# Two-armed household service robot

## Who needs it and why
Operators of assisted-living flats and serviced apartments are short of staff for fetching, clearing and tidying. They want a wheeled robot with two arms that works in ordinary kitchens and corridors.

## What it must do
- Handle 5 kg in each hand, at any point of its reach.
- Pick up from the floor and from a 1.8 m shelf, 0.3 m ahead of its base.
- Grip objects up to 80 mm wide.
- Take other tools on an ISO 9409-1-50-4-M6 face.

## Moving about
- Pass a 0.8 m doorway with its arms folded.
- Turn round in a 1.0 m corridor, and move sideways along a worktop.
- Drive at 1.2 m/s or more on a clear straight.
- Stand no higher than 1.8 m when travelling.
- Weigh no more than 270 kg, for lifts and floors.

## Power
- 48 V supply; 5 hours at an average of 400 W.
- One person changes batteries without shutting the robot down. No battery weighs more than 15 kg.

## Safety and surroundings
- People are close by; ISO 13482 applies.
- An emergency stop must neither tip the robot nor let an arm or the torso fall, even with both hands loaded at full stretch.
- Crumbs and dust are normal. Outer surfaces are wiped with a damp cloth.

## Business
- 100 robots a year.
- Sale price about €120,000; parts and labour below €55,000.
- The maker is a small machine builder. Money for dedicated tools is limited to €80,000 for the whole robot, and four fitters do all the assembly.

The designer's answer:

## From the floor to a high shelf

The two pick-up points set the layout. I take an arm that measures 1,023 mm from shoulder to finger pads: 350 upper arm, 280 forearm, 160 wrist and 233 to the pads.

A fixed shoulder at 1.2 m would need about 1.3 m of arm for the floor, and the load alone would then ask 64 N m of the shoulder instead of 50. A lift alone also fails. With the waist axis at 600 mm the upright shoulder stands at 940, and a floor point 0.3 m ahead of the base is 560 mm further forward: √(940² + 560²) = 1,094 mm. A hinged torso on a fixed waist about 950 mm high could reach both points, but with the torso level the floor is still √(950² + 220²) = 975 mm from the shoulder. The arm would be almost straight unless the torso bowed past the horizontal for every pick from the floor.

So I use both. The waist axis travels from 600 to 1,150 mm, and the torso leans up to 135°. Leaning 60° at the bottom brings the floor point to about 815 mm from the shoulder; at the top, the shelf is 640 mm away.

## A base that turns in a corridor

Two driven wheels with castors would turn on the spot but could not move sideways. I use four steered wheels with hub motors, 528 by 410 mm apart. The base is 770 by 620 mm with 140 mm corner radii, so it turns within an 876 mm circle.

The frame is two 12 mm plates of S235 joined by two 8 mm webs, laser-cut and welded. Aluminium would be lighter, but here mass low down helps. Two 1.15 kWh batteries slide out sideways. A single 2.3 kWh pack would weigh about 29 kg, too much for one person, and would leave nothing to run on during a change. A pack switch with an ideal diode for each stops one pack feeding the other.

## Stopping without tipping

With the torso upright, the lift up and both loads held out, I estimate that a wheel lifts at 0.23 g. Stops are therefore ramped at 0.15 g. The parking brakes suit this: 4 × 6 N m / 0.07 m = 343 N, or 0.14 g on about 247 kg. The hub motors could push far harder, so the safety relay removes their torque above 0.18 g.

From 1.5 m/s, 0.15 g takes about 0.76 m, and an emergency stop about 0.84 m: the relay needs 30 ms, and after 0.3 s it leaves the rest to the brakes. That speed is allowed only straight ahead or back with the lift in its lower half, which two safety switches confirm. Otherwise the limit is 0.3 m/s, and sideways or in a turn 0.1 m/s. The column hides the rear from the scanner on the deck, so a second one looks back through the skirt.

## A lift that cannot drop

The lifted mass is about 60 kg with both loads, or 590 N. A belt lift would be cheaper, but a broken belt would drop everything. I choose a 20 × 10 mm ball screw between two size 25 rails. The 1.27 N m motor drives it through 20 and 30 teeth: 1.27 × 1.5 × 2π / 0.010 × 0.9 gives about 1,080 N. A second brake, 4 N m, sits on the screw itself, where the load asks only 0.94 N m.

The uprights are milled 6061 bar, and each rail lies against a ledge. Bellows keep crumbs off rails and screw.

## Fifteen joints from four sizes

Fifteen different drives would swamp four fitters. Each arm has seven joints in three module sizes, and the waist takes a fourth of the same build. Gear, frameless motor, brake and bearings are bought; housings, shafts and flanges are turned here. At the arm's twist joints the cable passes through the hollow shaft.

| Joint | Needed with 5 kg, N m | Rated / peak, N m |
|---|---|---|
| J1, J2 | about 90 | 64 / 113 |
| J3, J4 | about 50 | 51 / 70 |
| J5, J6 | about 24 | 14 / 36 |
| Waist | about 335 | 281 / 459 |

The waist figure has torso and both arms level: 10 kg at 1.36 m makes 133 N m, arms and tools about 180, torso and head about 22. Larger gears would hold these poses all day but thicken and load the arm. That leaves a time limit at full stretch, which the buyer hasn't agreed to yet.

The brakes act ahead of the gears and hold each pose: 1.2 × 120 = 144 N m at the shoulder, 0.8 × 100 = 80 N m at J3 and J4, 0.4 × 100 = 40 N m at J5 and J6, and 4 × 160 = 640 N m at the waist. The controller therefore leaves a joint to its brake once it has stood above its rating for 5 s.

## Links carried on one cheek

A fork with two bearing cheeks needs both aligned. I let one cheek carry each arm bend joint and make the other a cover, which also gives access to the cable. The loaded cheek gets solid rims, and the shoulder ribs as well. I estimate about 50 MPa, to be confirmed by a fatigue test. Cast A356-T6 endures only some 60 to 90 MPa, less at notches and pores, so the peak stress must be worked out first.

The price aim decides how the links are made. Milling such hollow shapes from solid wastes metal and machine hours on 200 of each a year. They are investment-cast in A356, heat-treated to T6, and milled only at seats and joint faces.

## A gripper that stays parallel

Each finger hangs on a parallelogram, so its pad stays parallel. The opening runs from practically shut to 89 mm. One 800 N screw actuator moves both fingers through 16 mm levers on 55 mm cranks, giving at least 120 N at each pad before friction. With a friction coefficient of 0.5, two pads hold 120 N against a 49 N load. The screw is self-locking, so a power cut does not release the object.

## Covers without a row of moulds

The tool budget rules out moulding every cover. Skirts, deck and cabinet are vacuum-formed ABS, which needs draft and no undercuts. Smaller shaped covers are sintered PA12. Only the waist cap gets an injection mould, as both sides use the same piece. Flat trims are laser-cut.

## Cables through moving joints

An energy chain follows the lift, and its cables enter the torso through the waist's right hub. Power and data for the joints run inside each arm. The gripper's lead hangs outside in loops, because the small wrist bore has no room for it. From the elbow down it unplugs and can be replaced without opening a joint, but it can snag. A latched coupling could then drag a person along, so the lead has couplings that break away: at the torso's side, below the elbow and at the wrist. The pull at which they part is to be tested. The short loop over the elbow joint has none yet: clips hold its upper end, and its lower end is moulded to the socket in the elbow cover. It can still catch a person, so that lower end must become a parting plug too. A hand that loses its lead keeps its object, as the gripper's screw locks itself.

## Building and servicing it

Modules are built and run in first. Then come base, column, torso and arms with their covers, each link closed after its cable is threaded. The electrical cabinet comes last, and the stop circuit is tested before the robot first moves. Batteries come out behind magnetic side doors. Most electrical units sit on one panel behind the column, under a cabinet held by four screws.

## Check against the brief

- **5 kg in each hand:** met for short movements on peak torque, and for holding on the brakes: 144 N m against 90 at J1 and J2, 80 against 50 at J3 and J4, 40 against 24 at J5 and J6, and 640 against 335 at the waist. Missed for continuous movement at full stretch, where J1, J2, J5, J6 and the waist exceed their rating. J3 and J4 have almost no continuous margin. This stays open: either the buyer accepts the time limit, or the nine joints that exceed their rating, four in each arm and the waist, need larger gears.
- **Floor and 1.8 m shelf:** met, at 815 and 640 mm of the 1,023 mm reach.
- **80 mm objects:** met, 89 mm.
- **Tool face:** met at the wrist flange for tools that centre in its 31.5 mm recess. The force sensor has to come off with the gripper, and the arm's data bus then needs a new terminator; one for each arm must come with the robot, but isn't in the parts list yet.
- **0.8 m doorway:** the base is 620 mm wide; folded arms with their outside leads are to be tested.
- **1.0 m corridor:** the base needs 876 mm; the folded arms are to be tested. Sideways travel is met, at a crawl of 0.1 m/s.
- **1.2 m/s:** met, 1.5 m/s straight with the lift low.
- **Travelling height:** met, 1,630 mm with the lift low and about 1,750 mm with lift and face raised.
- **Mass:** the budget is 230 kg and the present estimate 247 kg; both are below 270, but 23 kg is a thin margin on an estimate, so the verdict waits for the scales. To be weighed.
- **48 V, 5 hours:** two 1 kWh packs would give 2,000 Wh / 400 W = 5.0 h, with no reserve for ageing. The packs therefore hold 1.15 kWh, at about 14.4 kg each: 2,300 / 400 = 5.75 h when new, and 5 h until they have lost 13%, when they must be replaced. The charge that the management boards hold back still has to come off this sum; the supplier must state it. To be tested. The bay takes a case of 242 × 256 × 140 mm, or 8.7 litres; at 250 Wh per litre the cells fill 4.6 of them.
- **Battery change:** one at a time, each held by two screws. The weight isn't proven: about 14.4 kg is an estimate only 4% under the 15 kg limit, so the pack is to be weighed before release, and lightened if it is over.
- **Emergency stop:** the brakes hold the joints. A torso that leans forward reduces the margin against tipping. A safety switch on the carriage therefore looks at a steel plate on the torso's back, and lets the wheels turn only while the torso leans less than about 10°, so floor picks are made standing. Tipping is to be tested, above all at that lean when driving, and when standing with the torso level and both loads held out.
- **ISO 13482:** to be assessed. The rear flanks lie outside both scanners' view, hence the crawl sideways and when turning. From 0.3 m/s the base would still roll 9 mm in the safety relay's 30 ms and 31 mm in braking, against a contact edge 12 mm deep. The relay therefore holds every point of the base to 0.1 m/s in this crawl: 3 + 3.4 = 6.4 mm. A quarter turn then takes 7 s. The skirt stands only 2.6 mm behind the edge and meets a leg too, before the base has stopped. The edge must therefore stand further out, or the skirt further back, and the force on a leg is to be tested.
- **Crumbs and wiping:** bellows and joint seals serve this; the cabinet's vents are the weak place: open 8 mm slots that need a filter, which the model lacks so far. To be tested.
- **Cost, tooling and labour:** not costed. Cast links, shared modules, formed and printed covers and a single injection mould serve them. Before release, parts and labour must be summed against €55,000, the fitters' hours against 100 robots a year, and the wax dies for six castings, the forming tools and the mould against €80,000.

design.py (build123d, millimetres) builds the pieces and their assembly, and ends with product, the parts list, where each made piece names the folder of its shop programs. Its other words: bodies: what moves as one, the first standing still; joins: how the copies of a body hold; joints: a tree, each at 0 in the pose drawn; stops: copies that meet at the end of a range; loops: pins that close a linkage; couples: gears, screws, belts and cables; rolls: how it runs on the floor; cables: drawn only; order: each copy with the way it comes from, and how far; show: about six seconds of the product at work; along: threaded on before the wire is fixed; slings: cloth or cord fast to two bodies; yearly: how many are made in a year; spec: the ratings, loads, sizes and flows of such a product; drives: what moves each axis; tools: tool points with their payload; tolerances: datums, sizes and fits that matter, by piece. Part 1 of 5:

FILE: design.py
"""Wheeled dual-arm robot: steered base, lift column, hinged torso, head, two seven-axis arms and two grippers."""

import math
from bisect import bisect
from collections import defaultdict
from contextlib import contextmanager
from functools import cache
from itertools import accumulate
from typing import NamedTuple

from build123d import *


# ---------------------------------------------------------------- main sizes
BASE_L, BASE_W, BASE_R, HEIGHT = 770, 620, 140, 1630
COLUMN_W, COLUMN_FRONT, COLUMN_BACK = 340, -30, 195
WAIST_Y, WAIST_Z = -125, 840  # the waist axis, as drawn
LIFT_LOW, LIFT_HIGH = 600, 1150  # its height at the two ends of the lift
TORSO_L = 340  # waist axis to shoulder axis
NECK_Y, NECK_Z = -12, 467  # where the two head axes cross, from the waist axis
SHOULDER, J1_SEAM = 235, 153  # middle of the torso to J2, and to the seam of J1
UPPER_ARM, J3_SEAM, ELBOW_OFFSET = 350, 128, 25
FOREARM, J5_SEAM = 280, 76
WRIST = 160  # J6 to the seam of J7
SEAM = 0.5  # each link stops this short of a seam that turns

WAIST_LEAN, HEAD_NOD = 1, 10
ARM_POSE = {"right": (119, -39, 84, -105, 106, 61, 52), "left": (31, -46, -72, -27, 66, -33, -7)}
GRIP_POSE, WRIST_CLIP_TURN = {"right": 25, "left": 50}, {"right": -45, "left": 20}
ARM_RANGE = ((-178, 178), (-100, 100), (-178, 178), (-135, 60), (-178, 178), (-90, 90), (-175, 175))
WAIST_RANGE, NOD_RANGE, YAW_RANGE, STEER_RANGE, GRIP_RANGE = (1, 135), (-18, 45), (-45, 45), (-135, 135), (-2, 51)

FIT = 0.04  # play of a pilot or a bonded seat, on the diameter
PRESS = 0.02  # interference of a press fit
LEAD_IN = 0.5
CLEAR = {2.5: 2.9, 3: 3.4, 4: 4.5, 5: 5.5, 6: 6.6, 8: 9, 10: 11}  # clearance holes, ISO 273
COUNTERBORE = {2.5: 5.2, 3: 6.2, 4: 7.8, 5: 9.5, 6: 11, 8: 14.5, 10: 17.5}
X, Y, Z = Vector(1, 0, 0), Vector(0, 1, 0), Vector(0, 0, 1)
UP, DOWN = (Align.CENTER, Align.CENTER, Align.MIN), (Align.CENTER, Align.CENTER, Align.MAX)
CUT = Mode.SUBTRACT


# ---------------------------------------------------------------- features
def at(x, y, z, way=Z):
    """A place on a face that looks along way; holes and screws go in against it."""
    return Plane((x, y, z), x_dir=Y if abs(way.X) > 0.9 else X - way * way.X, z_dir=way).location


def circle_of(d, count, face=Location(), start=0):
    return [face * Rot(0, 0, start + k * 360 / count) * Pos(d / 2, 0, 0) for k in range(count)]


def sunk(places, depth):
    return [place * Pos(0, 0, -depth) for place in places]


def holes(d, depth, places):
    with Locations(*places):
        Cylinder(d / 2, depth, align=DOWN, mode=CUT)


def posts(d, height, places):
    with Locations(*places):
        Cylinder(d / 2, height, align=UP)


def seats(m, web, head_room, places):
    """Clearance holes through web, under counterbores that rise from the places where the heads bear."""
    holes(CLEAR[m], web, places)
    holes(COUNTERBORE[m], head_room, sunk(places, -head_room))


def countersinks(m, depth, places):
    holes(CLEAR[m], depth, places)
    with Locations(*sunk(places, -0.3)):
        Cone(m / 2, 1.12 * m + 0.3, 0.62 * m + 0.3, align=DOWN, mode=CUT)


def pilot(d, depth, face):
    """A round seat with its lead-in."""
    holes(d, depth, [face])
    with Locations(face):
        Cone(d / 2, d / 2 + LEAD_IN, LEAD_IN, align=DOWN, mode=CUT)


def block(x, y, z, mode=Mode.ADD):
    with Locations((min(x), min(y), min(z))):
        Box(abs(x[1] - x[0]), abs(y[1] - y[0]), abs(z[1] - z[0]), align=Align.MIN, mode=mode)


def outline(points):
    """A face through points (u, v), or (u, v, radius) where the corner is round."""
    with BuildSketch() as sketch:
        Polygon(*[p[:2] for p in points], align=None)
        for p in points:
            if len(p) > 2 and p[2]:
                fillet(sketch.vertices().sort_by_distance((p[0], p[1], 0))[0], p[2])
    return sketch.sketch.face()


def rounded(u, v, r):
    return [(u[0], v[0], r), (u[1], v[0], r), (u[1], v[1], r), (u[0], v[1], r)]


def wider(box, by, r):
    return rounded(*[(a - by, b + by) for a, b in box], r + by)


def mirrored(half):
    """A closed outline from its half on the side of +u."""
    return [*half, *[(-p[0], *p[1:]) for p in half[::-1] if p[0]]]


def prism(points, span, axis=Z, mode=Mode.ADD):
    """An outline drawn out along an axis: points are (x, y) along Z, (y, z) along X and (x, z) along Y."""
    plane = Plane.XY if axis == Z else Plane.YZ if axis == X else Plane.XZ
    extrude(Pos(axis * min(span)) * (plane * outline(points)), amount=abs(span[1] - span[0]), dir=axis, mode=mode)


def chamfered(profile, size=LEAD_IN):
    """A turned profile (r, z) with every outside corner broken."""
    points = [Vector(*p) for p in profile]
    turn = sum(a.cross(b).Z for a, b in zip(points, points[1:] + points[:1]))
    result = []
    for a, b, c in zip(points[-1:] + points, points, points[1:] + points[:1]):
        back, on = (a - b).normalized(), (c - b).normalized()
        cut = min(size, (a - b).length * 0.4, (c - b).length * 0.4)
        square = abs(back.dot(on)) < 0.01 and on.cross(back).Z * turn > 0 and b.X > 0
        result += [b + back * cut, b + on * cut] if square else [b]
    return [(p.X, p.Y) for p in result]


def turned(profile, mode=Mode.ADD):
    revolve(Plane.XZ * outline(profile), Axis.Z, mode=mode)


def ring(bore, d, z0, z1):
    return [(bore / 2, z0), (d / 2, z0), (d / 2, z1), (bore / 2, z1)]


def make_ring(bore, d, z0, z1, edge=0.3):
    with BuildPart() as part:
        turned(chamfered(ring(bore, d, z0, z1), edge) if edge else ring(bore, d, z0, z1))
    return part.part


# ---------------------------------------------------------------- sculpted bodies
def section(x, y0, y1, z, n):
    """The outline across X at x, from y0 to y1 and z to each side; n is 2 for an ellipse, 5 for nearly square."""
    turns = [k * math.pi / 400 for k in range(401)]
    edges = []
    for side in (1, -1):
        fine = [Vector(x, (y0 + y1) / 2 + side * (y1 - y0) / 2 * round(math.sin(t), 9) ** (2 / n),
                       side * z * math.copysign(abs(math.cos(t)) ** (2 / n), math.cos(t))) for t in turns]
        run = [0, *accumulate((b - a).length for a, b in zip(fine, fine[1:]))]
        spots = [(bisect(run, s := run[-1] * k / 12) - 1, s) for k in range(1, 12)]
        points = [fine[0], *(fine[i] + (fine[i + 1] - fine[i]) * ((s - run[i]) / (run[i + 1] - run[i])) for i, s in spots), fine[-1]]
        ways = [Y * (way * side * run[-1] / 12) for way in (1, -1)]
        edges.append(Edge.make_spline(points, ways, parameters=list(range(13)), scale=False))
    return Wire(edges)


def even(rows, count=20):
    """Rows at even steps, on curves that pass through the given ones and never overshoot them."""
    steps = [math.hypot(b[0] - a[0], max(abs(v - u) for u, v in zip(a[1:4], b[1:4]))) for a, b in zip(rows, rows[1:])]
    rates = [[(v - u) / h for u, v in zip(a, b)] for a, b, h in zip(rows, rows[1:], steps)]
    slopes = [rates[0], *([2 * p * q / (p + q) if p * q > 0 else 0 for p, q in zip(a, b)] for a, b in zip(rates, rates[1:])), rates[-1]]
    result = []
    for i in range(count):
        s, k = i * sum(steps) / (count - 1), 0
        while k < len(steps) - 1 and s > steps[k]:
            s, k = s - steps[k], k + 1
        t, h = s / steps[k], steps[k]
        result.append([(1 + 2 * t) * (1 - t) ** 2 * a + t * (1 - t) ** 2 * h * p + t * t * (3 - 2 * t) * b + t * t * (t - 1) * h * q
                       for a, b, p, q in zip(rows[k], rows[k + 1], slopes[k], slopes[k + 1])])
    return result


def cheek(row, way):
    """Rows that close a link round the joint axis, which stands along Z at this row."""
    x, _, r, z, n = row
    turns = [math.radians(a) for a in (15, 30, 45, 57, 67, 75, 82)]
    return [(x + way * r * math.sin(t), -r * math.cos(t), r * math.cos(t), z * (1 - math.sin(t) ** n) ** (1 / n), 2 + (n - 2) * math.cos(t) ** 0.5) for t in turns]


@cache
def body(rows, wall=0, start=False, end=False):
    """A smooth solid through rows (x, y0, y1, z, n), or with wall the room in it; start and end close it with a cheek."""
    near = [(rows[max(k - 1, 0)], rows[min(k + 1, len(rows) - 1)]) for k in range(len(rows))]
    rows = [(r[0], *(r[i] + wall * way * math.hypot(1, (b[i] - a[i]) / (b[0] - a[0])) for i, way in ((1, 1), (2, -1), (3, -1))), r[4])
            for r, (a, b) in zip(rows, near)]
    for k, way, closed in ((0, -1, start), (-1, 1, end)):
        if closed:
            rows[k] = (rows[k][0], -rows[k][2], *rows[k][2:])
        else:
            rows[k] = (rows[k][0] + way * (3 + wall), *rows[k][1:])
    rows = (cheek(rows[0], -1)[::-1] if start else []) + rows + (cheek(rows[-1], 1) if end else [])
    return Solid.make_loft([section(*row) for row in even(rows)])


# ---------------------------------------------------------------- joint modules
class Module(NamedTuple):
    """A joint module about Z. Its output face is z = 0, and the levels below are depths from there."""
    name: str
    ratio: int
    rated: int
    peak: int
    watts: int
    d: float  # gear case
    circle: float  # case screws
    count: int
    gear: float  # length of the gear
    pitch_d: float  # flexspline
    race_d: float  # crossed rollers
    flange_d: float
    out_circle: float  # output screws
    out_count: int
    housing_d: float
    stator_d: float
    rotor_d: float
    stack: float
    bearing: tuple  # name, bore, outside, width, outside of the inner ring
    tube_d: float
    brake: float  # its length
    brake_nm: float
    board_d: float
    m: int = 3  # case screws
    out_m: int = 4
    stack_screw: tuple = (2.5, 16)  # two of these hold gear, bearing plate and housing together
    wire_d: float = 2.3  # each phase wire, 0.75 mm2
    lead_inset: float = 5  # of the wires from the board's rim
    groove_angle: float = 90  # the torque sensor's lead runs back between two case screws
    flange: float = 4  # thickness of the output flange
    plate: float = 3
    rim: float = 4

    case_front = property(lambda s: s.flange + 1)
    race_back = property(lambda s: s.case_front + round(0.42 * s.gear))
    case_back = property(lambda s: s.case_front + s.gear)
    sensor_front = property(lambda s: s.case_back - WAVE_W - 1)
    sensor_back = property(lambda s: s.case_back - PLATE_SPIGOT - 0.2)
    seat = property(lambda s: s.case_back + s.plate + s.rim)
    front_bearing = property(lambda s: s.case_back + LIP)
    stator_front = property(lambda s: s.front_bearing + s.bearing[3] + 1)
    stator_back = property(lambda s: s.stator_front + s.stack)
    rear_bearing = property(lambda s: s.stator_back + 1)
    back = property(lambda s: s.rear_bearing + s.bearing[3] + WASHER + LIP)
    brake_back = property(lambda s: s.back + s.brake)
    board = property(lambda s: s.brake_back + BOARD_GAP)
    shaft_d = property(lambda s: s.bearing[1])
    hub_d = property(lambda s: s.bearing[4])
    rear_circle = property(lambda s: s.board_d - 7)
    lead_circle = property(lambda s: s.board_d - 2 * s.lead_inset)
    sensor_d = property(lambda s: s.housing_d + 2)
    groove_floor = property(lambda s: s.housing_d / 2 - GROOVE_DEPTH)
    flange_spigot = property(lambda s: s.tube_d + 6)
    plate_spigot = property(lambda s: s.race_d + 2)
    wave_seat = property(lambda s: s.shaft_d - 1)
    bush_d = property(lambda s: s.tube_d + 2)
    motor_code = property(lambda s: s.shaft_d + 11)  # the two code rings
    output_code = property(lambda s: s.tube_d + 8)
    stack_head = property(lambda s: s.seat - s.stack_screw[1] - 0.5)


LIP, WASHER, BOARD_GAP, BOARD_T = 1.5, 0.5, 5, 1.6
WAVE_W, TUBE_WALL, BUSH_L, HUB_FLAT = 7, 1, 4, 0.5
FLANGE_SPIGOT, PLATE_SPIGOT = 6, 2  # how far the flange reaches into the output ring, and the bearing plate into the gear case
HEAD_W, HEAD_BODY, HEAD_GAP = 8, 5, 0.4  # the read head, and its gap to both code rings
PHASES, SENSOR_ANGLE = {"U": 0, "V": 120, "W": 225}, 270  # where the wires reach the board
GROOVE_W, GROOVE_DEPTH, SENSOR_LEAD = 4, 1.3, 1.2  # along the motor housing, for the torque sensor's screened lead
OUT_WEB, OUT_PILOT, CASE_GRIP, CASE_TAP = 6, 2, 19, 9  # link under the output screws, its pilot, and the case screws' grip and hole
DOWEL_D, DOWEL_L, DOWEL_OUT = 3, 10, 3  # it stands out of the flange into the link
# Each motor gives its gear's rated torque at full speed, with 75 % of its power passing the gear.
SIZE_14 = Module("14", 100, 14, 36, 120, 60, 52, 6, 17, 35.6, 40, 40, 24, 6, 45, 39, 25, 15, ("6802", 15, 24, 5, 17.9), 10, 9, 0.4, 45, groove_angle=105)
SIZE_17 = Module("17", 100, 51, 70, 220, 72, 64, 8, 21, 43.2, 50, 48, 38, 8, 56, 50, 32, 23, ("6803", 17, 26, 5, 19.9), 12, 9, 0.8, 55)
SIZE_20 = Module("20", 120, 64, 113, 270, 82, 74, 12, 26, 50.8, 59, 55, 46, 12, 66, 60, 38, 26, ("6804", 20, 32, 7, 23.8), 15, 13, 1.2, 65)
SIZE_32 = Module("32", 160, 281, 459, 750, 142, 130, 12, 38, 81.3, 108, 100, 84, 12, 116, 104, 66, 36, ("6805", 25, 37, 7, 28.8), 18, 13, 4, 96,
                 m=5, out_m=6, stack_screw=(5, 25), wire_d=3, lead_inset=8, flange=23, plate=5, rim=10)
MODULES = (SIZE_14, SIZE_17, SIZE_20, SIZE_32)


def case_places(s, face=Location()):
    return circle_of(s.circle, s.count, face, 180 / s.count)


def out_places(s, face=Location()):
    return circle_of(s.out_circle, s.out_count, face, 180 / s.out_count)


def dowel_place(s, face=Location()):
    return circle_of(s.out_circle, 1, face)


def dowel_seats(s):
    """Where the flange's dowels stand, and the way they go in: one reaches from the link to the output ring, but the thick flange takes two."""
    return [(DOWEL_OUT - DOWEL_L, Z), (-s.flange - DOWEL_OUT, -Z)][:1 + (s is SIZE_32)]


def rear_places(s, depth):
    return circle_of(s.rear_circle, 3, at(0, 0, -depth, -Z), 60)


def stack_places(s):
    return circle_of(s.circle, 2, at(0, 0, -s.stack_head))


def lead_places(s, depth):
    """Behind the stator: one way for each phase wire."""
    return [at(0, 0, -depth, -Z) * Rot(0, 0, angle) * Pos(s.lead_circle / 2, 0, 0) for angle in PHASES.values()]


def lead_groove(s, depths, span=None, corner=0):
    """The way of the torque sensor's lead. It is open outward, so that the lead is laid in with its plug on."""
    face = outline(rounded(span or (s.groove_floor, s.d), (-GROOVE_W / 2, GROOVE_W / 2), corner))
    extrude(Rot(0, 0, s.groove_angle) * Pos(0, 0, -depths[1]) * face, amount=depths[1] - depths[0], dir=Z, mode=CUT)


def deep(profile):
    """A profile of diameters and depths as (r, z)."""
    return [(d / 2, -depth) for d, depth in profile]


def motor_housing_profile(s):
    front, bearing_d = s.case_back + s.plate, s.bearing[2]
    return chamfered(deep([(s.stator_d, front), (s.d - FIT, front), (s.d - FIT, s.seat), (s.housing_d, s.seat), (s.housing_d, s.back),
                           (bearing_d - 3, s.back), (bearing_d - 3, s.back - LIP), (bearing_d, s.back - LIP), (bearing_d, s.rear_bearing),
                           (s.stator_d - 3, s.rear_bearing), (s.stator_d - 3, s.stator_back), (s.stator_d, s.stator_back)]), 0.4)


def make_motor_housing(s):
    with BuildPart() as part:
        turned(motor_housing_profile(s))
        holes(s.m if s is SIZE_32 else CLEAR[s.m], s.seat, case_places(s))
        holes(2.5, 6.5 if s.brake < 10 else 7.5, rear_places(s, s.back))
        holes(s.stack_screw[0], s.seat, stack_places(s))
        holes(s.wire_d + 0.5, s.back - s.stator_back, lead_places(s, s.back))
        lead_groove(s, (0, s.back))
    return part.part


def bearing_plate_profile(s):
    front, back, bearing_d = s.case_back, s.front_bearing + s.bearing[3], s.bearing[2]
    spigot = [(s.plate_spigot - 5, front), (s.plate_spigot - 5, front - PLATE_SPIGOT), (s.plate_spigot - FIT, front - PLATE_SPIGOT), (s.plate_spigot - FIT, front)]
    return chamfered(deep([(bearing_d - 3, front), *spigot, (s.d - FIT, front), (s.d - FIT, front + s.plate), (s.stator_d - FIT, front + s.plate),
                           (s.stator_d - FIT, back), (bearing_d, back), (bearing_d, s.front_bearing), (bearing_d - 3, s.front_bearing)]), 0.4)


def make_bearing_plate(s):
    with BuildPart() as part:
        turned(bearing_plate_profile(s))
        holes(CLEAR[s.m], s.seat, case_places(s))
        holes(CLEAR[s.stack_screw[0]], s.seat, stack_places(s))
        lead_groove(s, (0, s.seat), corner=1.5)
    return part.part


def rotor_shaft_profile(s):
    # The bearings' seats are k5, up to 0.009 tight, and drawn at their nominal size
    front, back, bore = s.case_back - WAVE_W - 1, s.brake_back + 3, s.tube_d + 1
    collar, shoulder = s.front_bearing + s.bearing[3], s.case_back - 0.5
    return chamfered(deep([(bore, front), (s.wave_seat, front), (s.wave_seat, shoulder), (s.shaft_d, shoulder), (s.shaft_d, collar), (s.hub_d, collar),
                           (s.hub_d, s.rear_bearing), (s.shaft_d, s.rear_bearing), (s.shaft_d, back), (s.bush_d, back), (s.bush_d, back - BUSH_L), (bore, back - BUSH_L)]), 0.3)


def make_rotor_shaft(s):
    with BuildPart() as part:
        turned(rotor_shaft_profile(s))
        for side in (1, -1):  # flats for the brake's hub
            block((side * (s.shaft_d / 2 - HUB_FLAT), side * s.shaft_d), (-s.shaft_d, s.shaft_d), (-s.back - 0.5, -s.board), CUT)
    return part.part


def make_tube_bush(s):
    """Carries the cable tube's rear end in the rotor shaft, right under the output's code ring."""
    return make_ring(s.tube_d + FIT, s.bush_d + PRESS, -s.brake_back - 3, BUSH_L - s.brake_back - 3, edge=0.2)


def output_flange_profile(s):
    bore, spigot, end = s.tube_d + FIT, s.flange_spigot - FIT, s.flange + FLANGE_SPIGOT
    return chamfered(deep([(bore, 0), (s.flange_d - FIT, 0), (s.flange_d - FIT, s.flange), (spigot, s.flange), (spigot, end), (bore, end)]), 0.4)


def make_output_flange(s):
    with BuildPart() as part:
        turned(output_flange_profile(s))
        holes(CLEAR[s.out_m], s.flange, out_places(s))
        holes(DOWEL_D - PRESS, s.flange, dowel_place(s))
    return part.part


def cable_tube_span(s):
    return 0.5 - s.board, 0


def make_cable_tube(s):
    return make_ring(s.tube_d - 2 * TUBE_WALL, s.tube_d, *cable_tube_span(s), edge=0)


def make_gear_case(s):
    """Outer ring of the crossed rollers, and seat of the torque sensor."""
    race = (s.case_front + s.race_back) / 2 + 1
    with BuildPart() as part:
        turned(deep([(s.race_d + 4, s.case_front), (s.d - FIT, s.case_front), (s.d - FIT, s.case_back), (s.plate_spigot, s.case_back),
                     (s.plate_spigot, s.sensor_back), (s.sensor_d, s.sensor_back), (s.sensor_d, s.sensor_front), (s.race_d + 0.1, s.sensor_front), (s.race_d + 0.1, race + 1.5),
                     (s.race_d + 3.1, race), (s.race_d + 0.1, race - 1.5), (s.race_d + 0.1, s.case_front + 2), (s.race_d + 4, s.case_front + 2)]))
        holes(CLEAR[s.m], s.seat, case_places(s))
        seats(s.stack_screw[0], s.seat, s.stack_head, stack_places(s))
        lead_groove(s, (s.sensor_back, s.case_back), (0, s.sensor_d / 2))
        if s is not SIZE_32:
            holes(COUNTERBORE[s.m], s.seat - CASE_GRIP, case_places(s))
    return part.part


def make_output_ring(s):
    """Inner ring of the crossed rollers."""
    race, bore = (s.case_front + s.race_back) / 2 + 1, s.flange_spigot
    with BuildPart() as part:
        turned(deep([(bore, s.flange), (s.race_d, s.flange), (s.race_d, race - 1.5), (s.race_d + 3, race), (s.race_d, race + 1.5),
                     (s.race_d, s.race_back), (bore, s.race_back)]))
        holes(s.out_m, s.race_back, out_places(s))
        holes(DOWEL_D + 0.05, s.flange + 4, dowel_place(s))
    return part.part


def make_output_seal(s):
    with BuildPart() as part:
        turned(deep([(s.race_d + 4, s.case_front), (s.race_d + 4, s.case_front + 2), (s.race_d + 2.4, s.case_front + 2),
                     (s.race_d, s.case_front + 0.5), (s.race_d, s.case_front)]))
    return part.part


def make_torque_sensor(s):
    """The circular spline, on gauged spokes. It stands still in the case and reads the torque's reaction, so its lead never moves."""
    with BuildPart() as part:
        turned(ring(s.pitch_d, s.sensor_d, -s.sensor_back, -s.sensor_front))
        holes((s.sensor_d - s.pitch_d) / 5, s.seat, circle_of((s.pitch_d + s.sensor_d) / 2, 12, start=s.groove_angle + 15))
    return part.part


def make_flexspline(s):
    front, d = s.race_back, s.pitch_d - 0.2
    with BuildPart() as part:
        turned(deep([(s.tube_d + 1, front), (d, front), (d, s.case_back - 0.5), (d - 1.2, s.case_back - 0.5), (d - 1.2, front + 0.6), (s.tube_d + 1, front + 0.6)]))
    return part.part


def make_wave_generator(s):
    return make_ring(s.wave_seat - PRESS, s.pitch_d - 1.6, -s.case_back + 0.5, -s.case_back + WAVE_W + 0.5)


def make_stator(s):
    with BuildPart() as part:
        turned(chamfered(ring(s.rotor_d + 1, s.stator_d - FIT, -s.stator_back, -s.stator_front), 0.4))
        holes((s.stator_d - s.rotor_d) / 6, s.back, circle_of((s.stator_d + s.rotor_d) / 2, 6, start=30))
    return part.part


def make_rotor(s):
    return make_ring(s.hub_d + FIT, s.rotor_d, -s.stator_back + 1, -s.stator_front - 1)


def race(d, width):
    return [(d / 2, 0), (d / 2, width / 2 - 1), (d / 2 + 1, width / 2), (d / 2, width / 2 + 1), (d / 2, width)]


def make_inner_ring(bearing):
    _, bore, _, width, inner = bearing
    with BuildPart() as part:
        turned([(bore / 2, 0), *race(inner, width), (bore / 2, width)])
    return part.part


def make_outer_ring(bearing):
    _, _, d, width, inner = bearing
    with BuildPart() as part:
        turned([(d / 2, 0), *race(inner + 0.1, width), (d / 2, width)])
    return part.part


def make_wave_washer(s):
    # Drawn flat, at its fitted height; free, its waves stand higher
    return make_ring(s.bearing[2] - 3.5, s.bearing[2] - 0.6, 0, WASHER, edge=0)


def make_brake(s):
    """Counter plate, armature and magnet, between which the springs clamp the disc."""
    room, bore = s.bearing[2] + 2, s.shaft_d + 4.4
    with BuildPart() as part:
        turned(deep([(bore, s.back), (s.board_d, s.back), (s.board_d, s.brake_back), (bore, s.brake_back),
                     (bore, s.back + 3.6), (room, s.back + 3.6), (room, s.back + 1.4), (bore, s.back + 1.4)]))
        holes(CLEAR[2.5], s.brake, rear_places(s, s.brake_back))
        holes(s.wire_d + 0.5, s.brake, lead_places(s, s.brake_back))
        lead_groove(s, (s.back, s.brake_back))
    return part.part


def make_brake_disc(s):
    # The disc floats on the splines of its hub, and is drawn in one with it
    hub, d, flat = s.shaft_d + 4, s.bearing[2] + 1, (s.shaft_d + FIT) / 2 - HUB_FLAT
    with BuildPart() as bore:
        posts(s.shaft_d + FIT, s.brake, [at(0, 0, -s.brake_back)])
        block((-flat, flat), (-d, d), (-s.brake_back, -s.back), Mode.INTERSECT)
    with BuildPart() as part:
        turned(deep([(0, s.back + 0.5), (hub, s.back + 0.5), (hub, s.back + 1.5), (d, s.back + 1.5), (d, s.back + 3.5), (hub, s.back + 3.5), (hub, s.brake_back), (0, s.brake_back)]))
        add(bore.part, mode=CUT)
    return part.part


def make_motor_encoder(s):
    return make_ring(s.shaft_d + FIT, s.motor_code, -s.brake_back - 2.8, -s.brake_back - 0.3, edge=0)


def make_output_encoder(s):
    return make_ring(s.tube_d + FIT, s.output_code, -s.board + 0.5, -s.brake_back - 3.3, edge=0)


def read_head_span(s):
    """From its tongue to its back, along the Y of the drive board."""
    return s.output_code / 2 + HEAD_GAP, s.motor_code / 2 + HEAD_GAP + HEAD_BODY


def make_read_head(s):
    """On the brake's back: its body reads the rim of the motor's code ring, and its tongue the rim of the output's."""
    (tongue, back), top, step = read_head_span(s), -s.board + 0.4, -s.brake_back - 3.2
    with BuildPart() as part:
        prism([(-tongue, top), (-back, top), (-back, -s.brake_back), (HEAD_BODY - back, -s.brake_back), (HEAD_BODY - back, step), (-tongue, step)], (-HEAD_W / 2, HEAD_W / 2), X)
    return part.part


def drive_board_screws(s):
    return circle_of(s.rear_circle, 3, at(0, 0, BOARD_T), 60)


def drive_board_leads(s):
    """The holes for the motor's three wires, in line with their ways."""
    return [Rot(0, 0, angle) * Pos(s.lead_circle / 2, 0, BOARD_T) for angle in PHASES.values()]


def make_drive_board(s):
    """Its underside is z = 0."""
    with BuildPart() as part:
        turned(ring(s.tube_d, s.board_d, 0, BOARD_T))
        holes(2.7, BOARD_T, drive_board_screws(s))
        holes(2.15 if s is SIZE_32 else 1.6, BOARD_T, drive_board_leads(s))
    return part.part


# ---------------------------------------------------------------- arm links
# Each link runs along X. Twist joints turn about X, bend joints about Z; a fork carries on -Z and has its cover on +Z.
WALL, COVER_WALL, SPLIT, COVER_GAP, FAR = 3.5, 2.2, -1, 0.4, 300
POST_D, COVER_WEB, COVER_TAP = 9, 6, 9
SHOULDER_D, FORK_GAP = 104, 1.3
J1_FACE = J1_SEAM + SEAM + OUT_PILOT
TWIST_FACE = SEAM + OUT_PILOT  # how far a twist module's output stands past its seam

BARREL_FOOT, BARREL_CIRCLE, BARREL_BORE, BARREL_WEB = 78, 95, 86, 5.5
J1_PLACE = at(J1_FACE, 0, 0, X)


def module_bore(s, face, mouth):
    """The seat of a module whose output lies at face, from the depth of the link's own face."""
    pilot(s.d, s.seat - mouth, face * Pos(0, 0, -mouth))
    holes(s.housing_d + 1, CASE_TAP + 4, sunk([face], s.seat))
    holes(s.m, CASE_TAP, sunk(case_places(s, face), s.seat))


def output_seat(s, face, head_room):
    """What takes a module's output flange: pilot, dowel hole and screw seats."""
    pilot(s.flange_d, OUT_PILOT, face * Pos(0, 0, -OUT_PILOT) * Rot(180, 0, 0))
    holes(DOWEL_D + 0.05, 4, [place * Rot(180, 0, 0) for place in dowel_place(s, face)])
    seats(s.out_m, OUT_WEB, head_room, sunk(out_places(s, face), -OUT_WEB))


def shoulder_barrel_profile():
    s, mouth, foot = SIZE_20, J1_FACE - J1_SEAM + SEAM, J1_FACE - BARREL_FOOT
    return chamfered(deep([(s.d, mouth), (SHOULDER_D, mouth), (SHOULDER_D, foot), (BARREL_BORE, foot), (BARREL_BORE, s.seat + 12),
                           (s.housing_d + 1, s.seat + 12), (s.housing_d + 1, s.seat), (s.d, s.seat)]))


def barrel_screws():
    return circle_of(BARREL_CIRCLE, 8, at(0, 0, BARREL_FOOT - J1_FACE, -Z), 22.5)


def make_shoulder_barrel():
    with BuildPart() as part:
        turned(shoulder_barrel_profile())
        holes(SIZE_20.m, CASE_TAP, sunk(case_places(SIZE_20), SIZE_20.seat))
        holes(4, 14, barrel_screws())
    return part.part


SHOULDER_RING, SHOULDER_SPIGOT_D, SHOULDER_SPIGOT = 6, 94, 11  # the ring that shows, and the spigot in the yoke
YOKE_START = J1_FACE + SHOULDER_RING - SHOULDER
YOKE_FLATS, YOKE_HALF = -61, 35
YOKE_WINDOW, HUB_WINDOW = rounded((-26, 26), (0, 27), 6), rounded((-12, 12), (8, 20), 3)  # for the cable


def shoulder_flange_profile():
    d, end = SHOULDER_SPIGOT_D - 2 * FIT, SHOULDER_RING + SHOULDER_SPIGOT
    return chamfered([(8, 0), (SIZE_20.flange_d / 2, 0), (SIZE_20.flange_d / 2, -OUT_PILOT), (SHOULDER_D / 2, -OUT_PILOT), (SHOULDER_D / 2, SHOULDER_RING),
                      (d / 2, SHOULDER_RING), (d / 2, end), (d / 2 - 9, end), (d / 2 - 9, OUT_WEB), (8, OUT_WEB)])


def radial(d, count, z, start):
    """Places round a barrel about Z that look outward."""
    return [place * Rot(0, 90, 0) for place in circle_of(d, count, Pos(0, 0, z), start)]


def yoke_screws():
    return radial(SHOULDER_D, 6, SHOULDER_RING + SHOULDER_SPIGOT / 2, 30)


def make_shoulder_flange():
    with BuildPart() as part:
        turned(shoulder_flange_profile())
        holes(CLEAR[SIZE_20.out_m], OUT_WEB, sunk(out_places(SIZE_20), -OUT_WEB))
        holes(DOWEL_D + 0.05, OUT_WEB, sunk(dowel_place(SIZE_20), -OUT_WEB))
        holes(4, 18, yoke_screws())
    return part.part


YOKE_ROWS = ((YOKE_START, -52, 52, 52, 2), (-56, -52, 52, 52, 2), (-30, -50.5, 50.5, 52, 2.9), (0, -49, 49, 52, 5))
J2_FACE, J4_FACE, J6_FACE = 54, 41, 33  # each bend module's output face, below the middle of its fork
J2_PLACE = at(0, 0, -J2_FACE, -Z)
J1_IN_YOKE = Pos(-SHOULDER, 0, 0) * J1_PLACE
STOCK = 1  # what a casting keeps on its machined faces
# The castings' inside corners are drawn without the fillets that the pattern maker gives them


def rough_barrel(s, centre, face, half, rear_d):
    """The cored bore of a bend joint's barrel, with the shoulder that takes the module's screws."""
    shoulder = s.seat - face
    holes(s.d - 2 * STOCK, shoulder - STOCK + half + 5, [at(*centre, -half - 5, -Z)])
    holes(s.housing_d + 1 - 2 * STOCK, FAR, [at(*centre, half + 5)])
    holes(rear_d, half + 5 - shoulder - CASE_TAP - 2, [at(*centre, half + 5)])


@cache
def shoulder_yoke_casting():
    with BuildPart() as part:
        add(body(YOKE_ROWS, end=True))
        block((-FAR, YOKE_START - STOCK), (-FAR, FAR), (-FAR, FAR), CUT)
        for side in (1, -1):
            block((YOKE_FLATS, FAR), (-FAR, FAR), (side * YOKE_HALF, side * FAR), CUT)
        rough_barrel(SIZE_20, (0, 0), J2_FACE, YOKE_HALF, 86)
        holes(SHOULDER_SPIGOT_D - 2 * STOCK, SHOULDER_SPIGOT + 4.5, [at(YOKE_START - 4, 0, 0, -X)])
        prism(rounded((-36, 36), (-27, 27), 14), (YOKE_START, -48), X, CUT)
        prism(YOKE_WINDOW, (YOKE_START, -15), X, CUT)
    return part.part


def make_shoulder_yoke():
    with BuildPart() as part:
        add(shoulder_yoke_casting())
        block((-FAR, YOKE_START), (-FAR, FAR), (-FAR, FAR), CUT)
        pilot(SHOULDER_SPIGOT_D, SHOULDER_SPIGOT + 0.5, at(YOKE_START, 0, 0, -X))
        module_bore(SIZE_20, J2_PLACE, J2_FACE - YOKE_HALF)
        countersinks(4, 7, [J1_IN_YOKE * place for place in yoke_screws()])
    return part.part


class Fork(NamedTuple):
    """A link that carries a bend joint at x = axis with one cheek, and ends in a ring at a twist seam."""
    rows: tuple
    axis: float
    way: int  # the link runs this way from the axis
    half: float  # to the flat of each cheek
    inside: float  # to the barrel between the cheeks
    throat: tuple  # the gap for that barrel, (x from the axis along the link, y)
    cover_end: float
    screws: tuple
    module: Module
    face: float
    cap_d: float = 0
    cap_screws: tuple = (0, 1)  # their circle and count
    haunch: float = 0  # the radius in which the cover's split runs up into the ring


SHOULDER_FORK = Fork(((0, -52, 52, 70, 5), (25, -51, 51, 69.5, 4.8), (50, -48.5, 48.5, 65, 3.9), (75, -46, 46, 55, 2.9), (100, -46, 46, 48.5, 2.2),
                      (116, -47, 47, 47, 2), (J3_SEAM, -47, 47, 47, 2)),
                     0, 1, 68, YOKE_HALF, ((69, -70), (53, -8), (53, 8), (69, 70)), 102, ((75, -34), (75, 34), (91, -34), (91, 34)), SIZE_20, J2_FACE, haunch=8)
ELBOW_R, ELBOW_HALF, HUB_R, HUB_HALF = 39.5, 36, 33, 28
ELBOW_FORK = Fork(((0, -40, 40, 58.5, 5), (20, -40, 40, 58, 4.7), (42, -40, 40, 52, 3.5), (62, -40, 40, 42.5, 2.3), (J5_SEAM, -40, 40, 40, 2)),
                  0, 1, 57, ELBOW_HALF, ((88, -53), (41, -11), (41, 11), (32, 27), (32, 60)), 66, ((50, 28), (60.5, -21)), SIZE_17, J4_FACE, 48, (20, 3))
FOREARM_L = FOREARM - J5_SEAM
FOREARM_FORK = Fork(((0, -40, 40, 40, 2), (25, -40.5, 40.5, 41, 2.1), (70, -39, 39, 42, 2.6), (125, -35.5, 35.5, 44, 3.2), (172, -33, 33, 46.5, 4),
                     (FOREARM_L, -33, 33, 47.5, 4.5)),
                    FOREARM_L, -1, 46, HUB_HALF, ((35, -60), (35, 60)), 6, ((50, -30), (50, 30), (130, -26), (130, 26)), SIZE_14, J6_FACE, 36)
CAP_T, LEAD_SOCKET, LEAD_FACE = 2.5, ((10, 34), (39, 50)), 41
BRACES, BRACE_T, BRACE_KNOT = ((78, 134), (126, 160)), 3.6, 10  # along the forearm: crossed ribs, which keep its open half from twisting
CHEEK_ROOT, CHEEK_RIM = (135, 165), 17
# Solid rims and ribs lead from its output boss past the bulkhead to the ring
ELBOW_RIMS = [(-16, 45), (0, 0), (-16, -45), (FAR, -45), (FAR, -16), (45.5, -16), (45.5, 22), (FAR, 22), (FAR, 45)]
SHOULDER_RIM, SHOULDER_RIBS, RIB_T = [(-8, 60), (8, 42), (34, 28), (62, 28), (FAR, 33), (FAR, 60)], (35, 90, 150), 7
RING_WEB = 8  # joins the shoulder fork's shell to the boss of J3


def fork_body(f, wall=0):
    return body(f.rows, wall, start=f.way > 0, end=f.way < 0)


def throat_line(f, wall):
    return [(f.axis + f.way * (x + wall), y) for x, y in f.throat]


def fork_gap(f):
    line = throat_line(f, 0)
    return [*line, (f.axis - f.way * 90, line[-1][1]), (f.axis - f.way * 90, line[0][1])]


def fork_bulkhead(f, wall):
    """The wall that closes the throat."""
    return [*throat_line(f, -1), *throat_line(f, wall + 1)[::-1]]


def screw_ribs(screws, span, middle=0):
    """Keeps a rib from each cover screw out to the wall."""
    for x, y in screws:
        side = math.copysign(1, y - middle)
        prism(rounded((x - POST_D / 2, x + POST_D / 2), sorted((y - side * POST_D / 2, y + side * 40)), POST_D / 2 - 0.5), span, Z, CUT)


def fork_shell(f, room, cover):
    """The skin of a fork less a room: its cover, or all the rest."""
    reach = f.axis - f.way * 100
    with BuildPart() as part:
        add(fork_body(f))
        for side in (1, -1):
            block((-FAR, FAR), (-FAR, FAR), (side * f.half, side * FAR), CUT)
        end = f.cover_end - f.way * COVER_GAP * cover
        prism([(reach, SPLIT), (end, SPLIT, f.haunch), (end, FAR), (reach, FAR)], (-FAR, FAR), Y, Mode.INTERSECT if cover else CUT)
        prism(fork_gap(f), (-f.inside - FORK_GAP, f.inside + FORK_GAP), Z, CUT)
        add(room, mode=CUT)
    return part.part


def fork_room(f, room_end):
    """The room in a fork's casting, round its output boss, bulkhead and screw ribs"""
    s, boss = f.module, at(f.axis, 0, -f.face + OUT_PILOT + STOCK)
    with BuildPart() as part:
        add(fork_body(f, WALL))
        block((f.axis - f.way * 100, room_end), (-FAR, FAR), (-f.half + WALL, SPLIT + f.haunch + 1), Mode.INTERSECT)
        prism(fork_bulkhead(f, WALL), (-FAR, FAR), Z, CUT)
        screw_ribs(f.screws, (-FAR, FAR))
        holes(s.flange_d + 6, 40, [boss])
        if f is ELBOW_FORK:
            prism(ELBOW_RIMS, (-FAR, FAR), Z, CUT)
        if f is FOREARM_FORK:
            for start, end, y in ((*span, y) for span in BRACES for y in (-38, 38)):
                prism([(start - BRACE_T / 2, y), (start + BRACE_T / 2, y), (end + BRACE_T / 2, -y), (end - BRACE_T / 2, -y)], (-FAR, FAR), Z, CUT)
            crossing = sum(BRACES[-1]) / 2  # filled, where the steeper ribs would leave two wedges too narrow for the shell
            block((crossing - BRACE_T, crossing + BRACE_T), (-BRACE_KNOT, BRACE_KNOT), (-FAR, FAR), CUT)
            for side in (1, -1):  # solid rims carry the cheek past the bulkhead, and taper out into the wall
                prism([(CHEEK_ROOT[0], side * 40), (CHEEK_ROOT[1], side * CHEEK_RIM), (f.axis, side), (f.axis + 20, side * 40)], (-FAR, boss.position.Z), Z, CUT)
        if f is SHOULDER_FORK:
            for side in (1, -1):
                prism([(x, side * y) for x, y in SHOULDER_RIM], (-FAR, FAR), Z, CUT)
                for angle in SHOULDER_RIBS:
                    with Locations(boss * Rot(0, 0, side * angle)):
                        Box(70, RIB_T, 40, align=(Align.MIN, Align.CENTER, Align.MAX), mode=CUT)
            posts(s.out_circle - 13, f.half - WALL - f.face + 5, [at(f.axis, 0, WALL - f.half)])
            posts(s.d + 4, -f.inside - boss.position.Z, [boss])
    return part.part


def fork_output(f):
    return at(f.axis, 0, -f.face, -Z)


def cover_screws(screws, split=SPLIT):
    return [at(x, y, split + COVER_WEB) for x, y in screws]


def cap_face(f):
    return at(f.axis, 0, -f.half, -Z)


def machine_cheek(f):
    holes(f.module.flange_d + 7, 2 * STOCK, [at(f.axis, 0, -f.face + OUT_PILOT + 2 * STOCK)])
    output_seat(f.module, fork_output(f), 20)
    holes(3, COVER_TAP, sunk(cover_screws(f.screws), COVER_WEB))
    if f.cap_d:
        holes(f.cap_d + 0.6, CAP_T, [cap_face(f)])
        holes(3, f.half - f.face + 3, circle_of(*f.cap_screws, cap_face(f)))


def make_fork_cover(f):
    with BuildPart() as room:
        add(fork_body(f, COVER_WALL))
        block((-FAR, FAR), (-FAR, FAR), (SPLIT - 1, f.half - COVER_WALL), Mode.INTERSECT)
        prism(fork_bulkhead(f, COVER_WALL), (-FAR, f.inside + 3), Z, CUT)
        screw_ribs(f.screws, (-FAR, FAR))
    with BuildPart() as part:
        add(fork_shell(f, room.part, cover=True))
        seats(3, COVER_WEB, 70, cover_screws(f.screws))
        if f is ELBOW_FORK:
            prism(rounded(*LEAD_SOCKET, 2), (26, 50), Y, CUT)
    return part.part


def make_lead_socket():
    """Bonded into the elbow cover: the upper length of the tool lead ends in it, and the lower one is plugged in."""
    with BuildPart() as part:
        prism(wider(LEAD_SOCKET, -FIT / 2, 2), (27, LEAD_FACE), Y)
    return part.part


def make_joint_cap(f):
    """The elbow's has three countersunk screws; the forearm's has one, which also holds a clip."""
    places = circle_of(*f.cap_screws, at(0, 0, CAP_T))
    with BuildPart() as part:
        Cylinder(f.cap_d / 2, CAP_T, align=UP)
        if f is ELBOW_FORK:
            countersinks(3, CAP_T, places)
        else:
            holes(CLEAR[3], CAP_T, places)
    return part.part


CLIP_T, CLIP_POST = 1, 12


def clip_eye(d):
    """Where a lead of diameter d runs through its clip, along X."""
    return Vector(0, d / 2 + 5, d / 2 + 1.2)


def make_lead_clip(d):
    eye = clip_eye(d)
    with BuildPart() as part:
        prism([(-3.5, -3.5, 3), (3.5, -3.5, 3), (3.5, eye.Y), (-3.5, eye.Y)], (0, CLIP_T))
        posts(2 * eye.Z, 7, [at(-3.5, eye.Y, eye.Z + 0.1, X)])
        holes(d + 0.4, 7, [at(3.5, eye.Y, eye.Z, X)])
        holes(CLEAR[3], CLIP_T, [at(0, 0, CLIP_T)])
    return part.part


def twist_place(seam):
    """A twist module lies in the link beyond its seam, and looks back."""
    return at(seam - TWIST_FACE, 0, 0, -X)


def rough_bore(s):
    """The cored seat of a twist module."""
    holes(s.d - 2 * STOCK, s.seat - STOCK + 5, [twist_place(0) * Pos(0, 0, 5)])
    holes(s.housing_d + 1 - 2 * STOCK, s.seat + CASE_TAP + 5, [twist_place(0)])


J3_WAY, J5_WAY, J3_CABLE, J5_CABLE, RING_T = 48, 32, 24, 12, 8  # the driver's ways through the bulkheads, and the cable's through the rings


def make_grommet(hole, length):
    return make_ring(hole - 2.5, hole + 0.5, -length, 0, edge=0)


@cache
def shoulder_fork_casting():
    f, end = SHOULDER_FORK, J3_SEAM - SEAM + STOCK
    with BuildPart() as part:
        add(fork_shell(f, fork_room(f, f.cover_end), cover=False))
        block((end, FAR), (-FAR, FAR), (-FAR, FAR), CUT)
        holes(J3_WAY, 22, [at(44, 0, 0, -X)])
        add(at(end, 0, 0, X) * make_ring(SIZE_17.flange_d + 7, 85, f.cover_end + RING_WEB - end, 1, edge=0), mode=CUT)
        holes(J3_CABLE, 28, [at(end, 0, 0, X)])
        holes(J3_WAY - 2, 18, [at(J3_SEAM - TWIST_FACE - OUT_WEB - STOCK - 18, 0, 0, -X)])
    return part.part


def make_shoulder_fork():
    with BuildPart() as part:
        add(shoulder_fork_casting())
        block((J3_SEAM - SEAM, FAR), (-FAR, FAR), (-FAR, FAR), CUT)
        machine_cheek(SHOULDER_FORK)
        output_seat(SIZE_17, twist_place(J3_SEAM), STOCK)
    return part.part


@cache
def elbow_fork_casting():
    f, end = ELBOW_FORK, J5_SEAM - SEAM + STOCK
    with BuildPart() as part:
        add(fork_shell(f, fork_room(f, f.cover_end), cover=False))
        block((end, FAR), (-FAR, FAR), (-FAR, FAR), CUT)
        holes(J5_WAY, 25, [at(30, 0, 0, -X)])
        holes(J5_CABLE, 14, [at(end, 0, 0, X)])
    return part.part


def make_elbow_fork():
    with BuildPart() as part:
        add(elbow_fork_casting())
        block((J5_SEAM - SEAM, FAR), (-FAR, FAR), (-FAR, FAR), CUT)
        machine_cheek(ELBOW_FORK)
        output_seat(SIZE_14, twist_place(J5_SEAM), 4)
    return part.part


SLEEVE_D, SLEEVE_L = 68, 38

@cache
def forearm_casting():
    f = FOREARM_FORK
    with BuildPart() as part:
        add(fork_shell(f, fork_room(f, SLEEVE_L), cover=False))
        posts(SLEEVE_D, SLEEVE_L - 2, [at(2, 0, 0, X)])
        block((-FAR, SEAM - STOCK), (-FAR, FAR), (-FAR, FAR), CUT)
        rough_bore(SIZE_14)
    return part.part


def make_forearm():
    with BuildPart() as part:
        add(forearm_casting())
        block((-FAR, SEAM), (-FAR, FAR), (-FAR, FAR), CUT)
        module_bore(SIZE_14, twist_place(0), TWIST_FACE + SEAM)
        machine_cheek(FOREARM_FORK)
    return part.part


UPPER_L = UPPER_ARM - J3_SEAM
ELBOW = (UPPER_L, ELBOW_OFFSET)
UPPER_ROWS = ((0, -47, 47, 47, 2), (20, -47, 47, 47, 2), (55, -47, 49, 46, 2.5), (82, -43, 52, 44, 3.2), (112, -22, 56, 41, 4), (138, 1, 59, 37.5, 4.5),
              (165, 10, 60, 35, 5), (205, 6, 56, 34.5, 5))
UPPER_SPLIT, UPPER_OPEN = 21, 42  # the cover lies above this height, beyond this x
UPPER_POCKET = [(UPPER_OPEN, -36, 3), (80, -37, 20), (140, 12, 30), (177, 17, 3), (177, 52, 3), (138, 53, 30), (80, 46, 30), (UPPER_OPEN, 37, 3)]
UPPER_SCREWS = ((70, -34.5), (70, 41), (158, 15), (158, 50))
J4_PLACE = at(*ELBOW, -J4_FACE, -Z)


@cache
def upper_arm_casting():
    with BuildPart() as room:
        add(body(UPPER_ROWS, WALL))
        prism(UPPER_POCKET, (-FAR, UPPER_SPLIT + 1), Z, Mode.INTERSECT)
        screw_ribs(UPPER_SCREWS, (-FAR, FAR), ELBOW_OFFSET)
    with BuildPart() as part:
        add(body(UPPER_ROWS))
        block((UPPER_OPEN, FAR), (-FAR, FAR), (UPPER_SPLIT, FAR), CUT)
        add(room.part, mode=CUT)
        posts(2 * ELBOW_R, 2 * ELBOW_HALF, [at(*ELBOW, -ELBOW_HALF)])
        block((-FAR, SEAM - STOCK), (-FAR, FAR), (-FAR, FAR), CUT)
        rough_bore(SIZE_17)
        rough_barrel(SIZE_17, ELBOW, J4_FACE, ELBOW_HALF, 71)
        block((170, 195), (26, 40), (10, FAR), CUT)  # cable way
    return part.part


def make_upper_arm():
    with BuildPart() as part:
        add(upper_arm_casting())
        block((-FAR, SEAM), (-FAR, FAR), (-FAR, FAR), CUT)
        module_bore(SIZE_17, twist_place(0), TWIST_FACE + SEAM)
        module_bore(SIZE_17, J4_PLACE, J4_FACE - ELBOW_HALF)
        holes(3, COVER_TAP, sunk(cover_screws(UPPER_SCREWS, UPPER_SPLIT), COVER_WEB))
    return part.part


def make_upper_arm_cover():
    with BuildPart() as room:
        add(body(UPPER_ROWS, COVER_WALL))
        screw_ribs(UPPER_SCREWS, (-FAR, FAR), ELBOW_OFFSET)
    with BuildPart() as part:
        add(body(UPPER_ROWS))
        block((UPPER_OPEN + COVER_GAP, FAR), (-FAR, FAR), (UPPER_SPLIT, FAR), Mode.INTERSECT)
        add(room.part, mode=CUT)
        holes(2 * (ELBOW_R + COVER_GAP), FAR, [at(*ELBOW, 60)])
        seats(3, COVER_WEB, 40, cover_screws(UPPER_SCREWS, UPPER_SPLIT))
    return part.part


WRIST_D, WRIST_BORE, HUB_DISC, HUB_SPIGOT, HUB_NECK = 76, 68, (35.5, 43), 12, 22
J6_PLACE = at(0, 0, -J6_FACE, -Z)
J7_PLACE = at(WRIST + TWIST_FACE, 0, 0, X)
HUB_END = HUB_DISC[1] + HUB_SPIGOT


def wrist_screws():
    return [at(0, 0, 0, X) * place for place in radial(WRIST_D, 4, HUB_DISC[1] + HUB_SPIGOT / 2, 45)]


@cache
def wrist_hub_casting():
    with BuildPart() as part:
        Cylinder(HUB_R, 2 * HUB_HALF)
        block((0, HUB_DISC[0] + 1), (-HUB_NECK, HUB_NECK), (-HUB_HALF + 4, HUB_HALF - 4))
        disc = [(0, HUB_DISC[0]), (WRIST_D / 2 - 5, HUB_DISC[0]), (WRIST_D / 2, HUB_DISC[0] + 4), (WRIST_D / 2, HUB_DISC[1] + STOCK),
                (WRIST_BORE / 2 + STOCK, HUB_DISC[1] + STOCK), (WRIST_BORE / 2 + STOCK, HUB_END), (0, HUB_END)]
        revolve(Plane.XY * outline([(x, r) for r, x in disc]), Axis.X)
        holes(WRIST_BORE - 14, HUB_END - HUB_DISC[0] - 5, [at(HUB_END, 0, 0, X)])
        rough_barrel(SIZE_14, (0, 0), J6_FACE, HUB_HALF, 59)
        prism(HUB_WINDOW, (20, HUB_END), X, CUT)
    return part.part


def make_wrist_hub():
    with BuildPart() as part:
        add(wrist_hub_casting())
        add(at(HUB_DISC[1], 0, 0, X) * make_ring(WRIST_BORE - FIT, WRIST_D + 2, 0, HUB_SPIGOT + 1, edge=0), mode=CUT)
        module_bore(SIZE_14, J6_PLACE, J6_FACE - HUB_HALF)
        holes(3, 13, wrist_screws())
    return part.part


def wrist_barrel_profile():
    s, mouth, foot = SIZE_14, TWIST_FACE + SEAM, WRIST + TWIST_FACE - HUB_DISC[1]
    return chamfered(deep([(s.d, mouth), (WRIST_D, mouth), (WRIST_D, foot), (WRIST_BORE, foot), (WRIST_BORE, s.seat + 12), (s.housing_d + 1, s.seat + 12),
                           (s.housing_d + 1, s.seat), (s.d, s.seat)]))


def make_wrist_barrel():
    with BuildPart() as part:
        turned(wrist_barrel_profile())
        holes(3, CASE_TAP, sunk(case_places(SIZE_14), SIZE_14.seat))
        countersinks(3, 6, [J7_PLACE.inverse() * place for place in wrist_screws()])
    return part.part


# ---------------------------------------------------------------- tool flange, force sensor and gripper
# Pieces of the gripper are built where they lie, with X out of J7, the fingers to +Y and -Y, and the camera on +Z.
ISO_CIRCLE, ISO_PILOT, TOOL_FLANGE_T = 50, 31.5, 12  # ISO 9409-1-50-4-M6, from the module's output face
SENSOR_D, SENSOR_L, ADAPTER_D, ADAPTER_T = 75, 28, 78, 10
SENSOR_X = TWIST_FACE + TOOL_FLANGE_T
ADAPTER_X = SENSOR_X + SENSOR_L
GRIP_X = ADAPTER_X + ADAPTER_T
GRIP_W, GRIP_HALF, LINK_ROOM = 29, 19, 10.5
CRANK_PIVOT, LINK_PIVOT = (126, 26), (146, 12)
LINK_L, LINK_W, LINK_T, LINK_Z, PIN_D, DRIVE_PIN_D = 55, 11, 5, 5.25, 5, 4
LEVER, LEVER_MID = 16, sum(GRIP_RANGE) / 2  # the crank's lever points at the middle at half stroke
FINGER_L, FINGER_HALF, FINGER_TIP_HALF, PAD_T = 64, 5, 11, 3
ACTUATOR = ((62, 102), (-17, 17), (-13, 13))
SOCKET_X, SHELL_TAP, CAMERA_LEAD, LEAD_WAY, LEAD_D = 78, (25.5, 10), -12, (95, -22), 6
SOCKET_WALL, SOCKET_BACK, WIRE_ROOM = 2.4, 4.5, 7  # the wires lie between the actuator and that wall, so high in each shell
CAMERA_PLACE = Pos(124, 0, 72) * Rot(0, 120, 0)  # the wrist camera looks along its Z


def tool_flange_profile():
    s = SIZE_14
    return chamfered([(6, 0), (s.flange_d / 2, 0), (s.flange_d / 2, -OUT_PILOT), (WRIST_D / 2, -OUT_PILOT), (WRIST_D / 2, TOOL_FLANGE_T),
                      (ISO_PILOT / 2, TOOL_FLANGE_T), (ISO_PILOT / 2, OUT_WEB), (6, OUT_WEB)])


def iso_places(z):
    return circle_of(ISO_CIRCLE, 4, at(0, 0, z))


def iso_pin(z):
    return circle_of(ISO_CIRCLE, 1, at(0, 0, z), 45)


def make_tool_flange():
    with BuildPart() as part:
        turned(tool_flange_profile())
        holes(CLEAR[SIZE_14.out_m], OUT_WEB, sunk(out_places(SIZE_14), -OUT_WEB))
        holes(DOWEL_D + 0.05, OUT_WEB, sunk(dowel_place(SIZE_14), -OUT_WEB))
        holes(6, 20, iso_places(TOOL_FLANGE_T))
        holes(6 - PRESS, 7, iso_pin(TOOL_FLANGE_T))
    return part.part


def adapter_screws(z):
    return [at(x, y, z) for x in (-18, 18) for y in (-26, 26)]


def make_force_sensor():
    with BuildPart() as part:
        r = SENSOR_D / 2
        turned(chamfered([(6, -1.5), (ISO_PILOT / 2 - FIT, -1.5), (ISO_PILOT / 2 - FIT, 0), (r, 0), (r, 19), (r - 1.5, 19), (r - 1.5, 20.5), (r, 20.5), (r, SENSOR_L), (6, SENSOR_L)]))
        seats(6, 6, SENSOR_L, iso_places(6))
        holes(6.1, 5, [place * Rot(180, 0, 0) for place in iso_pin(0)])
        holes(5, 7, adapter_screws(SENSOR_L))
        holes(2.5, 0.8, radial(SENSOR_D, 12, 15.5, 15))  # the sealed screws of its case
        holes(7, 1.5, radial(SENSOR_D, 1, 9, 75))  # its service port
    return part.part


def gripper_screws():
    """From the back of the adapter, in its own frame."""
    return [at(x, y, 4.5, -Z) for x in (-SHELL_TAP[0], SHELL_TAP[0]) for y in (-SHELL_TAP[1], SHELL_TAP[1])]


def adapter_profile():
    return chamfered(ring(12, ADAPTER_D, 0, ADAPTER_T), 0.8)


def make_gripper_adapter():
    with BuildPart() as part:
        turned(adapter_profile())
        seats(5, 4, 6, adapter_screws(4))
        seats(4, ADAPTER_T, 4.5, gripper_screws())
    return part.part


def camera_post_screws():
    return [at(86, y, GRIP_HALF + 5) for y in (-11, 11)]


def shell_screw():
    return at(107.5, 23.5, 10)


def make_gripper_shell():
    """Both halves are this piece, one turned over about X."""
    half = [(GRIP_X, GRIP_W), (104, GRIP_W, 12), (117, 36, 12), (135, 36, 10), (154, 18, 10)]
    with BuildPart() as part:
        prism([*half, *[(x, -y, *r) for x, y, *r in half[::-1]]], (0, GRIP_HALF))
        (x0, x1), (y0, y1), (_, depth) = ACTUATOR
        prism(rounded((x0 - 0.1, x1 + 0.1), (y0 - 0.1, y1 + 0.1), 3.5), (0, depth + 0.05), Z, CUT)
        block((113, FAR), (-FAR, FAR), (0, LINK_ROOM), CUT)
        block((95, 120), (-16, 16), (0, LINK_ROOM), CUT)
        prism(rounded((SOCKET_X - 10, LEAD_WAY[0] + 5), (SOCKET_WALL - GRIP_W, GRIP_W - SOCKET_WALL), 2), (0, WIRE_ROOM), Z, CUT)
        block((SOCKET_X - 4.05, SOCKET_X + 4.05), (-FAR, FAR), (0, 4.05), CUT)
        holes(PIN_D + 0.05, GRIP_HALF, [at(x, side * y, GRIP_HALF) for x, y in (CRANK_PIVOT, LINK_PIVOT) for side in (1, -1)])
        seats(3, 10, 9, [shell_screw()])
        holes(3, 10, [Rot(180, 0, 0) * shell_screw() * Pos(0, 0, -10)])
        holes(3, 8, sunk(camera_post_screws(), 5))
        holes(LEAD_D, GRIP_HALF - WIRE_ROOM, [at(*LEAD_WAY, GRIP_HALF)])
        holes(4, 10, [at(GRIP_X, side * SHELL_TAP[0], SHELL_TAP[1], -X) for side in (1, -1)])
    return part.part


def link_bar():
    with Locations(Pos(LINK_L / 2, 0, 0)):
        SlotCenterToCenter(LINK_L, LINK_W)


def make_finger_link():
    with BuildPart() as part:
        with BuildSketch():
            link_bar()
        extrude(amount=LINK_T)
        holes(PIN_D - PRESS, LINK_T, [at(0, 0, LINK_T), at(LINK_L, 0, LINK_T)])
    return part.part


def make_finger_crank():
    lever = Rot(0, 0, -90 - LEVER_MID)
    with BuildPart() as part:
        with BuildSketch() as sketch:
            link_bar()
            with Locations(lever * Pos(9, 0, 0)):
                SlotCenterToCenter(18, 9)
            fillet(sketch.vertices().sort_by_distance((3, -5.5, 0))[0], 2)
            with Locations(lever * Pos(LEVER + 1, 0, 0)):
                SlotCenterToCenter(2.4, DRIVE_PIN_D + 0.06, mode=CUT)
        extrude(amount=LINK_T)
        holes(PIN_D - PRESS, LINK_T, [at(0, 0, LINK_T), at(LINK_L, 0, LINK_T)])
    return part.part


FINGER_OUTER = (CRANK_PIVOT[0] - LINK_PIVOT[0], CRANK_PIVOT[1] - LINK_PIVOT[1])
FINGER_FACE, FINGER_TIP = -7, 10
